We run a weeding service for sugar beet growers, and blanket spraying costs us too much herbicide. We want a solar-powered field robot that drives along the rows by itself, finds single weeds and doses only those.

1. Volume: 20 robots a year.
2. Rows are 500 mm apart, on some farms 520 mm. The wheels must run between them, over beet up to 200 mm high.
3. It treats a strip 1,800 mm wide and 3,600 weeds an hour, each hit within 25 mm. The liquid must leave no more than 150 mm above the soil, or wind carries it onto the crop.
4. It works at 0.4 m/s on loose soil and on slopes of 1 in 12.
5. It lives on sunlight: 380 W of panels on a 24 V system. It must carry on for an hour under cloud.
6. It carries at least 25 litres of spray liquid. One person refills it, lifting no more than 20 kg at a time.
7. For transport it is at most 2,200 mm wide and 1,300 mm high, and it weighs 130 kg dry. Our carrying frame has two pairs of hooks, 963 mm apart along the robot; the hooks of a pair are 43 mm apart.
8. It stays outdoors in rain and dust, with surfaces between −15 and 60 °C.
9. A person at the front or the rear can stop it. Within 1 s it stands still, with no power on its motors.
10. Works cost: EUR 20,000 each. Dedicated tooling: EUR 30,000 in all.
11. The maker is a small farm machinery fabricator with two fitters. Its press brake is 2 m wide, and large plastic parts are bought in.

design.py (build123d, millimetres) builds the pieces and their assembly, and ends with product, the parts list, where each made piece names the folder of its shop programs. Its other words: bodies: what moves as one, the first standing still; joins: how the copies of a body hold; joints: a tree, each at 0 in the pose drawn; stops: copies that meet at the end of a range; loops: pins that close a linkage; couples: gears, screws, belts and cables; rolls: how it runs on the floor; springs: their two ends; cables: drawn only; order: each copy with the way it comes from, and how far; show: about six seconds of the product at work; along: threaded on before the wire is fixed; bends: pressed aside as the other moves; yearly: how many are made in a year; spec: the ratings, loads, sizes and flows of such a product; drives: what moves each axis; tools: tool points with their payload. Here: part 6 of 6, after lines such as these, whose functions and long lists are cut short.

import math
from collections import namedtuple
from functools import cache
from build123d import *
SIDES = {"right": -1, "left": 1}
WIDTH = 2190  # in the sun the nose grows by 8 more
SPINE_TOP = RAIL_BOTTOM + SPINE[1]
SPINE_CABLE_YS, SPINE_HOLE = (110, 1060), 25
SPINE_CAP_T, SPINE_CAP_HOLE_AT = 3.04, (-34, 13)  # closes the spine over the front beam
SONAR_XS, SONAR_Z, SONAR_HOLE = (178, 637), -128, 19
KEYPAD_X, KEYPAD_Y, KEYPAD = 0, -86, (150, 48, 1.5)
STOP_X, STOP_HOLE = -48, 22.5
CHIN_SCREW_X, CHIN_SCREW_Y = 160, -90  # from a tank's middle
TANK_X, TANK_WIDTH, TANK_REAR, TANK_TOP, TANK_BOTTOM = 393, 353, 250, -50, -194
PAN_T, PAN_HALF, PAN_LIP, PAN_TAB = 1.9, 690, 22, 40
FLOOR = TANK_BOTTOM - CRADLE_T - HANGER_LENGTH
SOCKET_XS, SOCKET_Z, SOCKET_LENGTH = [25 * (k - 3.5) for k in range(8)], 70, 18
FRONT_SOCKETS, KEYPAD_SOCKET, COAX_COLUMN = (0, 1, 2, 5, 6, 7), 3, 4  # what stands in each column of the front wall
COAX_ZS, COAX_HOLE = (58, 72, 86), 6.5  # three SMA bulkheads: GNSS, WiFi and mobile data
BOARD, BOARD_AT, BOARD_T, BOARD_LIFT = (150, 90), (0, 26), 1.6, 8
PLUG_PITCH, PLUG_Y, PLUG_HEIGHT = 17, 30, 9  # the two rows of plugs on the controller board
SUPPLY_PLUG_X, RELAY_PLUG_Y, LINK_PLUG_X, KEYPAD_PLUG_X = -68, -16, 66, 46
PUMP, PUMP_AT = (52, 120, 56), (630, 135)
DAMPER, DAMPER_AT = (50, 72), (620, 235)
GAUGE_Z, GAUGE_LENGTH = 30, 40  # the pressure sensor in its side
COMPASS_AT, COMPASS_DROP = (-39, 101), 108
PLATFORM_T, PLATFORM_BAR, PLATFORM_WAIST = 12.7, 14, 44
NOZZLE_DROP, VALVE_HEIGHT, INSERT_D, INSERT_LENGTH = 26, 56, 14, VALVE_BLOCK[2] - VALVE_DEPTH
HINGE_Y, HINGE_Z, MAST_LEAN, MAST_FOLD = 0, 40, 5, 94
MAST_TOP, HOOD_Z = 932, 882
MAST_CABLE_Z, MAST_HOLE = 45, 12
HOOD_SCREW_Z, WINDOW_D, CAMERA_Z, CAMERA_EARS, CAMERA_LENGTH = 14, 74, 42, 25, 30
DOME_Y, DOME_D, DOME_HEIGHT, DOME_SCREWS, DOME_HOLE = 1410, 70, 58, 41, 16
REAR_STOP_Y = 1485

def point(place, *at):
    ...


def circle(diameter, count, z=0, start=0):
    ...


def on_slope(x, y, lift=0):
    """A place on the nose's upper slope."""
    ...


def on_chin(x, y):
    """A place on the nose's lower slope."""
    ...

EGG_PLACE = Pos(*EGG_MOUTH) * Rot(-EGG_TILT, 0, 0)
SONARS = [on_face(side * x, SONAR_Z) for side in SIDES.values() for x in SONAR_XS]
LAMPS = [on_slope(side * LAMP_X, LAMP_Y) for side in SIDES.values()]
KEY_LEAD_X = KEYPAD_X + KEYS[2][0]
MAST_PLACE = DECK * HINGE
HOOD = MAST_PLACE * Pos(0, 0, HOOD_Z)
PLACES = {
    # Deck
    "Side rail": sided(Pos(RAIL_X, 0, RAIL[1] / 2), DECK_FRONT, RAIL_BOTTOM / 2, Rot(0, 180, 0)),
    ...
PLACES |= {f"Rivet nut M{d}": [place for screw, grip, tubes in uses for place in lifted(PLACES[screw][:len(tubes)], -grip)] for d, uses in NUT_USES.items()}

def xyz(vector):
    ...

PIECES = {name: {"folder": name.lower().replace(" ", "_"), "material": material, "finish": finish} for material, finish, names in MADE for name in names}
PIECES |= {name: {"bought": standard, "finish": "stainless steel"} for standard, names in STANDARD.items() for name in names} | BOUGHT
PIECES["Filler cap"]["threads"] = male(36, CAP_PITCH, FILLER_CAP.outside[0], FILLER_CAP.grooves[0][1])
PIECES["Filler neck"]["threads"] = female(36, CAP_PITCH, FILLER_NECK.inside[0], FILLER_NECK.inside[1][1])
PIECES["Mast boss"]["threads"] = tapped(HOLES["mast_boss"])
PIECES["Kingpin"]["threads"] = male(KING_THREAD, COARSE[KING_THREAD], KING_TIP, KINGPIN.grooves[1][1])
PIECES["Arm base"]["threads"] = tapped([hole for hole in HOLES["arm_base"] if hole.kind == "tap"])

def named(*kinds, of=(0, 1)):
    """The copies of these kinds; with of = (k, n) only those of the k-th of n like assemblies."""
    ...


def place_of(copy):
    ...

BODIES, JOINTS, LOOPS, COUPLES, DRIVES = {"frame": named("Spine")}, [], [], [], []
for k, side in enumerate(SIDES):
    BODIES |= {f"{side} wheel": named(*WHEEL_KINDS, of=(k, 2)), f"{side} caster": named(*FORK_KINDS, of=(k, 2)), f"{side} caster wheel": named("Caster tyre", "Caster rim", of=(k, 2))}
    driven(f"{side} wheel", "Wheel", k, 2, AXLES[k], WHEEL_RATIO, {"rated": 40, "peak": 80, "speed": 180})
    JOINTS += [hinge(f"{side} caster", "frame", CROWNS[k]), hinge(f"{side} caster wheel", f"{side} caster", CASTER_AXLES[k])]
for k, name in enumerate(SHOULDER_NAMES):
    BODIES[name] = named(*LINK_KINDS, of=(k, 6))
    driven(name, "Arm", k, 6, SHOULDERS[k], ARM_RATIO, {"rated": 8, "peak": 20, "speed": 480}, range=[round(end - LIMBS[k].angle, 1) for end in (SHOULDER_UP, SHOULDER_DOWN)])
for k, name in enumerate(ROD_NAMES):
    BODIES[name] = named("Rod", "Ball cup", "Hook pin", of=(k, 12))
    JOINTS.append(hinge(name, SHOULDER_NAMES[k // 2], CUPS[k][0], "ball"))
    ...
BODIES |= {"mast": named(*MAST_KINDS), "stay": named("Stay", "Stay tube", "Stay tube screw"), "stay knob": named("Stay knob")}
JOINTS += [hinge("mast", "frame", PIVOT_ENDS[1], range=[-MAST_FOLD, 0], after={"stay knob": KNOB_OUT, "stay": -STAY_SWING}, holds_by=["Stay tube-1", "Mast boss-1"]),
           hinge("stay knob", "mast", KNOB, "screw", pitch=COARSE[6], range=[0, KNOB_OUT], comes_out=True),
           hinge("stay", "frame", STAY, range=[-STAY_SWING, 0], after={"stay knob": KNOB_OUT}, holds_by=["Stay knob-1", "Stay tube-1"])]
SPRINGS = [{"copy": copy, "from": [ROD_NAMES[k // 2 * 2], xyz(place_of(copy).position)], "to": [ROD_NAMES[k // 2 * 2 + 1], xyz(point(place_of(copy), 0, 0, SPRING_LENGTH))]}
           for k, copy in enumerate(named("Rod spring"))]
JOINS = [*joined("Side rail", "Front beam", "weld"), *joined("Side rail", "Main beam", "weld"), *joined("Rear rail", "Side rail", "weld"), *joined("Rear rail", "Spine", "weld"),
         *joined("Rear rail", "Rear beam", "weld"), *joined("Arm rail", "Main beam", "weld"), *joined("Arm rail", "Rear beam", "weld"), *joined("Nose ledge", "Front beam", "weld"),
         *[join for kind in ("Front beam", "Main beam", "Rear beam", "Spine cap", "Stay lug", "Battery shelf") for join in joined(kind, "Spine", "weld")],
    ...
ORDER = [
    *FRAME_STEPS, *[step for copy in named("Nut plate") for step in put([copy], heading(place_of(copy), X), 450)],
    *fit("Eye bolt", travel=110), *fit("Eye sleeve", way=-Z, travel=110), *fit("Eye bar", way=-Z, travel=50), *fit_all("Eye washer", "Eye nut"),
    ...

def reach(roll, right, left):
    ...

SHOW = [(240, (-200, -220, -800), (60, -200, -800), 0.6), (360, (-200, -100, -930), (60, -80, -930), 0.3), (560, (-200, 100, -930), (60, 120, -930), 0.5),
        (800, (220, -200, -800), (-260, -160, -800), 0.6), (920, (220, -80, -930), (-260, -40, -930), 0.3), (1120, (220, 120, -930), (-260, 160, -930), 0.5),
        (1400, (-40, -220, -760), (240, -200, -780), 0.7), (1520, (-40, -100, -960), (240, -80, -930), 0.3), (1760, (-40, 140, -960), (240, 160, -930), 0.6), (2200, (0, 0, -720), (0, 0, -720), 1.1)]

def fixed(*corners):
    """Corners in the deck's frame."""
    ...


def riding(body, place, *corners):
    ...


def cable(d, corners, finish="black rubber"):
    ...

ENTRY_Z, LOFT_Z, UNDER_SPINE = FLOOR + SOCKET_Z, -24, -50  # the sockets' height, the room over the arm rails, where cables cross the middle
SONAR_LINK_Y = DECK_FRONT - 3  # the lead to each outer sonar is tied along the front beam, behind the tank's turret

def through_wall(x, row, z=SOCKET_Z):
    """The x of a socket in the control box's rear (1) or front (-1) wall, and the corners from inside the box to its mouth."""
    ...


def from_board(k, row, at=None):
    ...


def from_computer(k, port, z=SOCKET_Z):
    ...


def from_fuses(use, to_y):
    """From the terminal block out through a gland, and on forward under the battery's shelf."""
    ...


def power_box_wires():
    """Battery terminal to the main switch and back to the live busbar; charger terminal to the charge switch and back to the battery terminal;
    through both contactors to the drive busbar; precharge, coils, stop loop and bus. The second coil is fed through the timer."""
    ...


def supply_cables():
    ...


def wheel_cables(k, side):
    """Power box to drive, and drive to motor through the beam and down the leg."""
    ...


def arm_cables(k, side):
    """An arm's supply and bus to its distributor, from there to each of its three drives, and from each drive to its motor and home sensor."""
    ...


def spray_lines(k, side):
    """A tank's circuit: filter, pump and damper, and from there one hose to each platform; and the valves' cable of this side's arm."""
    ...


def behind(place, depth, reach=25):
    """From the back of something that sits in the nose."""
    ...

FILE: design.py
def signal_cables():
    front, cables = -18, []
    x, inside = from_board(6, -1)
    pump_x, pump_y, pump_z, gauge_z = PUMP_AT[0] - 22, PUMP_AT[1] + 35, FLOOR + PUMP[2] - 22, FLOOR + GAUGE_Z
    cables += [cable(5, inside + fixed((x, 50, ENTRY_Z), (195, 45, pump_z), (235, 110, pump_z), (540, pump_y, pump_z), (pump_x, pump_y, pump_z))),
               cable(5, fixed((pump_x, pump_y - 20, pump_z), (560, pump_y - 20, pump_z), (560, 36, FLOOR + 8), (-560, 36, FLOOR + 8), (-560, pump_y, pump_z), (-pump_x, pump_y, pump_z)))]
    x, inside = from_board(2, -1)
    cables += [cable(4, inside + fixed((x, 55, ENTRY_Z), (side * 150, 70, gauge_z), (side * 230, 85, gauge_z), (side * 300, DAMPER_AT[1], gauge_z)) + riding("frame", sensor, (0, 0, GAUGE_LENGTH)))
               for side, sensor in zip(SIDES.values(), PLACES["Pressure sensor"])]
    for k, side in enumerate(SIDES.values()):
        near, far = SONARS[2 * k:2 * k + 2]
        x, inside = from_board(7 * k, -1)
        cables += [cable(5, inside + fixed((x, front - 20, ENTRY_Z)) + behind(near, 40, 40)[::-1]),
                   cable(4, behind(near * Pos(4, 0, 0), 40, 20) + fixed((side * 190, SONAR_LINK_Y, LOFT_Z), (side * 600, SONAR_LINK_Y, LOFT_Z), (side * 637, -60, SONAR_Z)) + behind(far, 40)[::-1]),
                   cable(3, behind(LAMPS[k], 0, 14) + fixed((side * 150, -110, -112), (side * 150, -95, SONAR_Z)) + behind(near * Pos(-4, 0, 0), 40, 30)[::-1])]
    x, inside = from_board(1, -1)
    cables.append(cable(5, inside + fixed((x, front + 8, ENTRY_Z), (COMPASS_AT[0], front + 8, ENTRY_Z), (*COMPASS_AT, ENTRY_Z), (*COMPASS_AT, FLOOR + 14 - PAN_T))))
    hole_y, stop_y = SPINE_CABLE_YS
    cables += [cable(6, from_fuses("stop", 1150) + fixed((0, stop_y, -115), (0, stop_y, -14), (45, 1200, -22), (45, REAR_STOP_Y - 60, -18), (7, REAR_STOP_Y - 7, -16))),
               cable(5, behind(on_slope(STOP_X, KEYPAD_Y, KEYPAD[2]), 47) + fixed((-30, 30, -115), (-5, hole_y + 3, -115), (-5, hole_y + 3, -14), (-60, 300, -28), (-60, REAR_STOP_Y - 60, -18), (-7, REAR_STOP_Y - 7, -16)))]
    x, inside = from_board(KEYPAD_SOCKET, -1, (BOARD_AT[0] + KEYPAD_PLUG_X, BOARD_AT[1] + PLUG_Y))
    cables.append(cable(6, inside + fixed((x, front - 20, ENTRY_Z)) + behind(on_slope(KEY_LEAD_X, KEYPAD_Y), 0, 40)[::-1]))
    for k, (z, (u, v), (a, b, _)) in enumerate(zip(COAX_ZS, ((5.5, 2.5), (0.5, 6), (0, 0)), circle(6.5, 3))):  # 50 ohm coaxial: a thin lead from each radio to its bulkhead, and the antenna's own from there
        x, inside = from_computer(COAX_COLUMN, (-23.5, 8 * k - 8), z + 8 * (k == 0))
        y, over, lane = front + 24 * k, -120 - 6 * k, -40 - 6 * k
        wall = through_wall(SOCKET_XS[COAX_COLUMN], -1, z)[1]
        cables += [cable(2, inside[:2] + wall[:1]),
                   cable(5, wall + fixed((x, y, FLOOR + z), (x, y, over), (u, hole_y + v, over), (u, hole_y + v, -14), (lane, 300, -28), (lane, 1345, -28), (a, DOME_Y + b, -28), (a, DOME_Y + b, SPINE_TOP)))]
    x, inside = from_computer(5, (1.5, 12))
    egg, (cap_x, cap_z) = HOOD * EGG_PLACE, SPINE_CAP_HOLE_AT
    cables.append(cable(5, inside + fixed((x, front, ENTRY_Z), (x, front, -108), (0, hole_y - 6, -108), (0, hole_y - 6, cap_z), (cap_x, 72, cap_z), (cap_x, 22, cap_z), (cap_x - 4, 22, 50))
                        + riding("mast", MAST_PLACE, (cap_x - 4, 0, MAST_CABLE_Z), (4, 0, MAST_CABLE_Z), (0, -5, MAST_CABLE_Z + 80), (0, -5, HOOD_Z + 120))
                        + riding("mast", egg, (0, 0, CAMERA_Z + CAMERA_LENGTH + 45), (0, 0, CAMERA_Z + CAMERA_LENGTH))))
    return cables


def tank_cord(side):
    """Holds a tank if the latch doesn't catch: it runs up behind the handle's bar, over it and down in front. Its ends have an eye and a snap hook at the nose's lower screws."""
    x = side * TANK_X
    start, end = (point(on_chin(x + k * (CHIN_SCREW_X - 6), CHIN_SCREW_Y), 0, 0, 3) for k in (-1, 1))
    return cable(5, fixed(start, (x - 80, -127, -201), (x - 25, -128, -86), (x + 25, -182, -86), (x + 35, -182, -140), (x + 80, -127, -201), end), "red plastic")


# Supply rails
#   Sun, 36 V 10.6 A: two panels in parallel, each by its own cable to the charger, which gives 24 V 15 A (2 x 2.5 mm2 with a CAN pair).
#   Battery side: battery plus (24 V 30 Ah, 90 A and 150 A for 10 s, both poles in 16 mm2) lies on a covered terminal, and the charger joins it there through the 20 A charge switch.
#     So a robot that is switched off still charges, and neither sun nor battery reaches a load or a fuse but through the main switch with its 80 A breaker.
#     The battery counts its charge and the charger its power; both report on their own CAN branches, and the board measures the supply's voltage as well.
#     All loads together take 51 A at rated torque, and 107 A for the fraction of a second in which all eight motors are at their peak.
#   Live busbar, behind the main switch: safety relay and CAN hub (2 A), and controller (7.5 A; on the M23 socket, 4 x 1.5 mm2 for both poles and the relay's contact, the CAN pair and the start line).
#   Drive busbar, behind two 120 A contactors in series: each wheel drive (20 A fuse, 2 x 2.5 mm2) and each arm's distributor (40 A, 2 x 6 mm2; 15 A and 2 x 2.5 mm2 to each of its drives).
#     Each of these cables carries both poles, its own terminated branch from the CAN hub, and the pair for safe torque off.
#     The timer closes the second contactor 0.5 s after the first: meanwhile the 3.3 ohm resistor across it charges the drives' capacitors with 8 A at most.
#   Board rails: 24 V (2 A fuse), pumps and valves (4 A), and 5 V 1 A and 3.3 V 0.3 A, made on the board. The vision computer takes 24 V 15 W and CAN from the board, and feeds the camera and the antenna.
# Loads
#   Two wheel motors (7 A, 14 A peak) and six shoulder motors (5 A, 12 A peak): each on its own 10 A drive, 20 A peak; one cable for phases and brake, one for the encoder.
#   Six home sensors: each on an input of its shoulder's drive. Brakes (0.3 A): on the drives' brake outputs, which safe torque off cuts.
#   Four valves (0.13 A) and two pumps (0.8 A): low-side switches on the board, on a rail that runs through the safety relay. One cable to each platform, one to both pumps.
#   Four sonars, two lamps, the compass, and two pressure sensors that show an empty tank or a blocked filter: the control box's front sockets.
#     The pressure sensors take 5 V from pin 5 of plug and socket, and leave pin 1 empty, where sonars and compass have 24 V.
#   Keypad: twelve cores to a port expander on the board, which reads its five keys and drives their lights.
#   Stop circuit: two channels through the rear and front buttons to the safety relay, which also needs the board's seventh switch and both contactors' mirror contacts to start.
#     Either button drops pumps and valves at once, and the drives ramp down at 1 m/s2, which keeps the casters on the soil.
#     After 0.8 s the relay takes the drives' torque off, which closes the brakes, and opens both contactors.
CABLES = power_box_wires() + supply_cables() + signal_cables() + [tank_cord(side) for side in SIDES.values()] + [line for k, side in enumerate(SIDES.values()) for line in wheel_cables(k, side) + arm_cables(k, side) + spray_lines(k, side)]


product = {
    "name": "Solar weeding robot with two delta arms",
    "yearly": 20,
    "pieces": PIECES,
    "bodies": BODIES,
    "joins": JOINS,
    "joints": JOINTS,
    "loops": LOOPS,
    "couples": COUPLES,
    "springs": SPRINGS,
    "stops": [{"joint": "mast", "at": -MAST_FOLD, "between": ["Mast-1", "Mast buffer-1"]}],
    "bends": [["Mast clip-1", "Mast-1"]],
    "drives": DRIVES,
    "tools": [{"on": copy, "at": xyz(point(place_of(copy), 0, 0, PLATFORM_T / 2 - NOZZLE_DROP)), "payload_kg": 0.3} for copy in named("Platform")],
    "rolls": {"along": [0, -1, 0], "wheels": [[f"{side} {joint}", copy] for joint, kind in (("wheel", "Drive tyre"), ("caster wheel", "Caster tyre")) for side, copy in zip(SIDES, named(kind))]},
    "cables": CABLES,
    "order": ORDER,
    "show": [{"move": reach(*step[:3]), "seconds": step[3]} for step in SHOW],
    "spec": {"size": [WIDTH, None, None], "grams": 130000, "volts": 24, "watts": 380,
             "flows": [{"of": "water", "bar": 3, "in": xyz(point(valve, 0, 0, VALVE_HEIGHT - 1)), "out": xyz(point(nozzle, 0, 0, NOZZLE_DROP - 1)), "bore": 1} for valve, nozzle in zip(PLACES["Valve"], PLACES["Nozzle"])]},
}
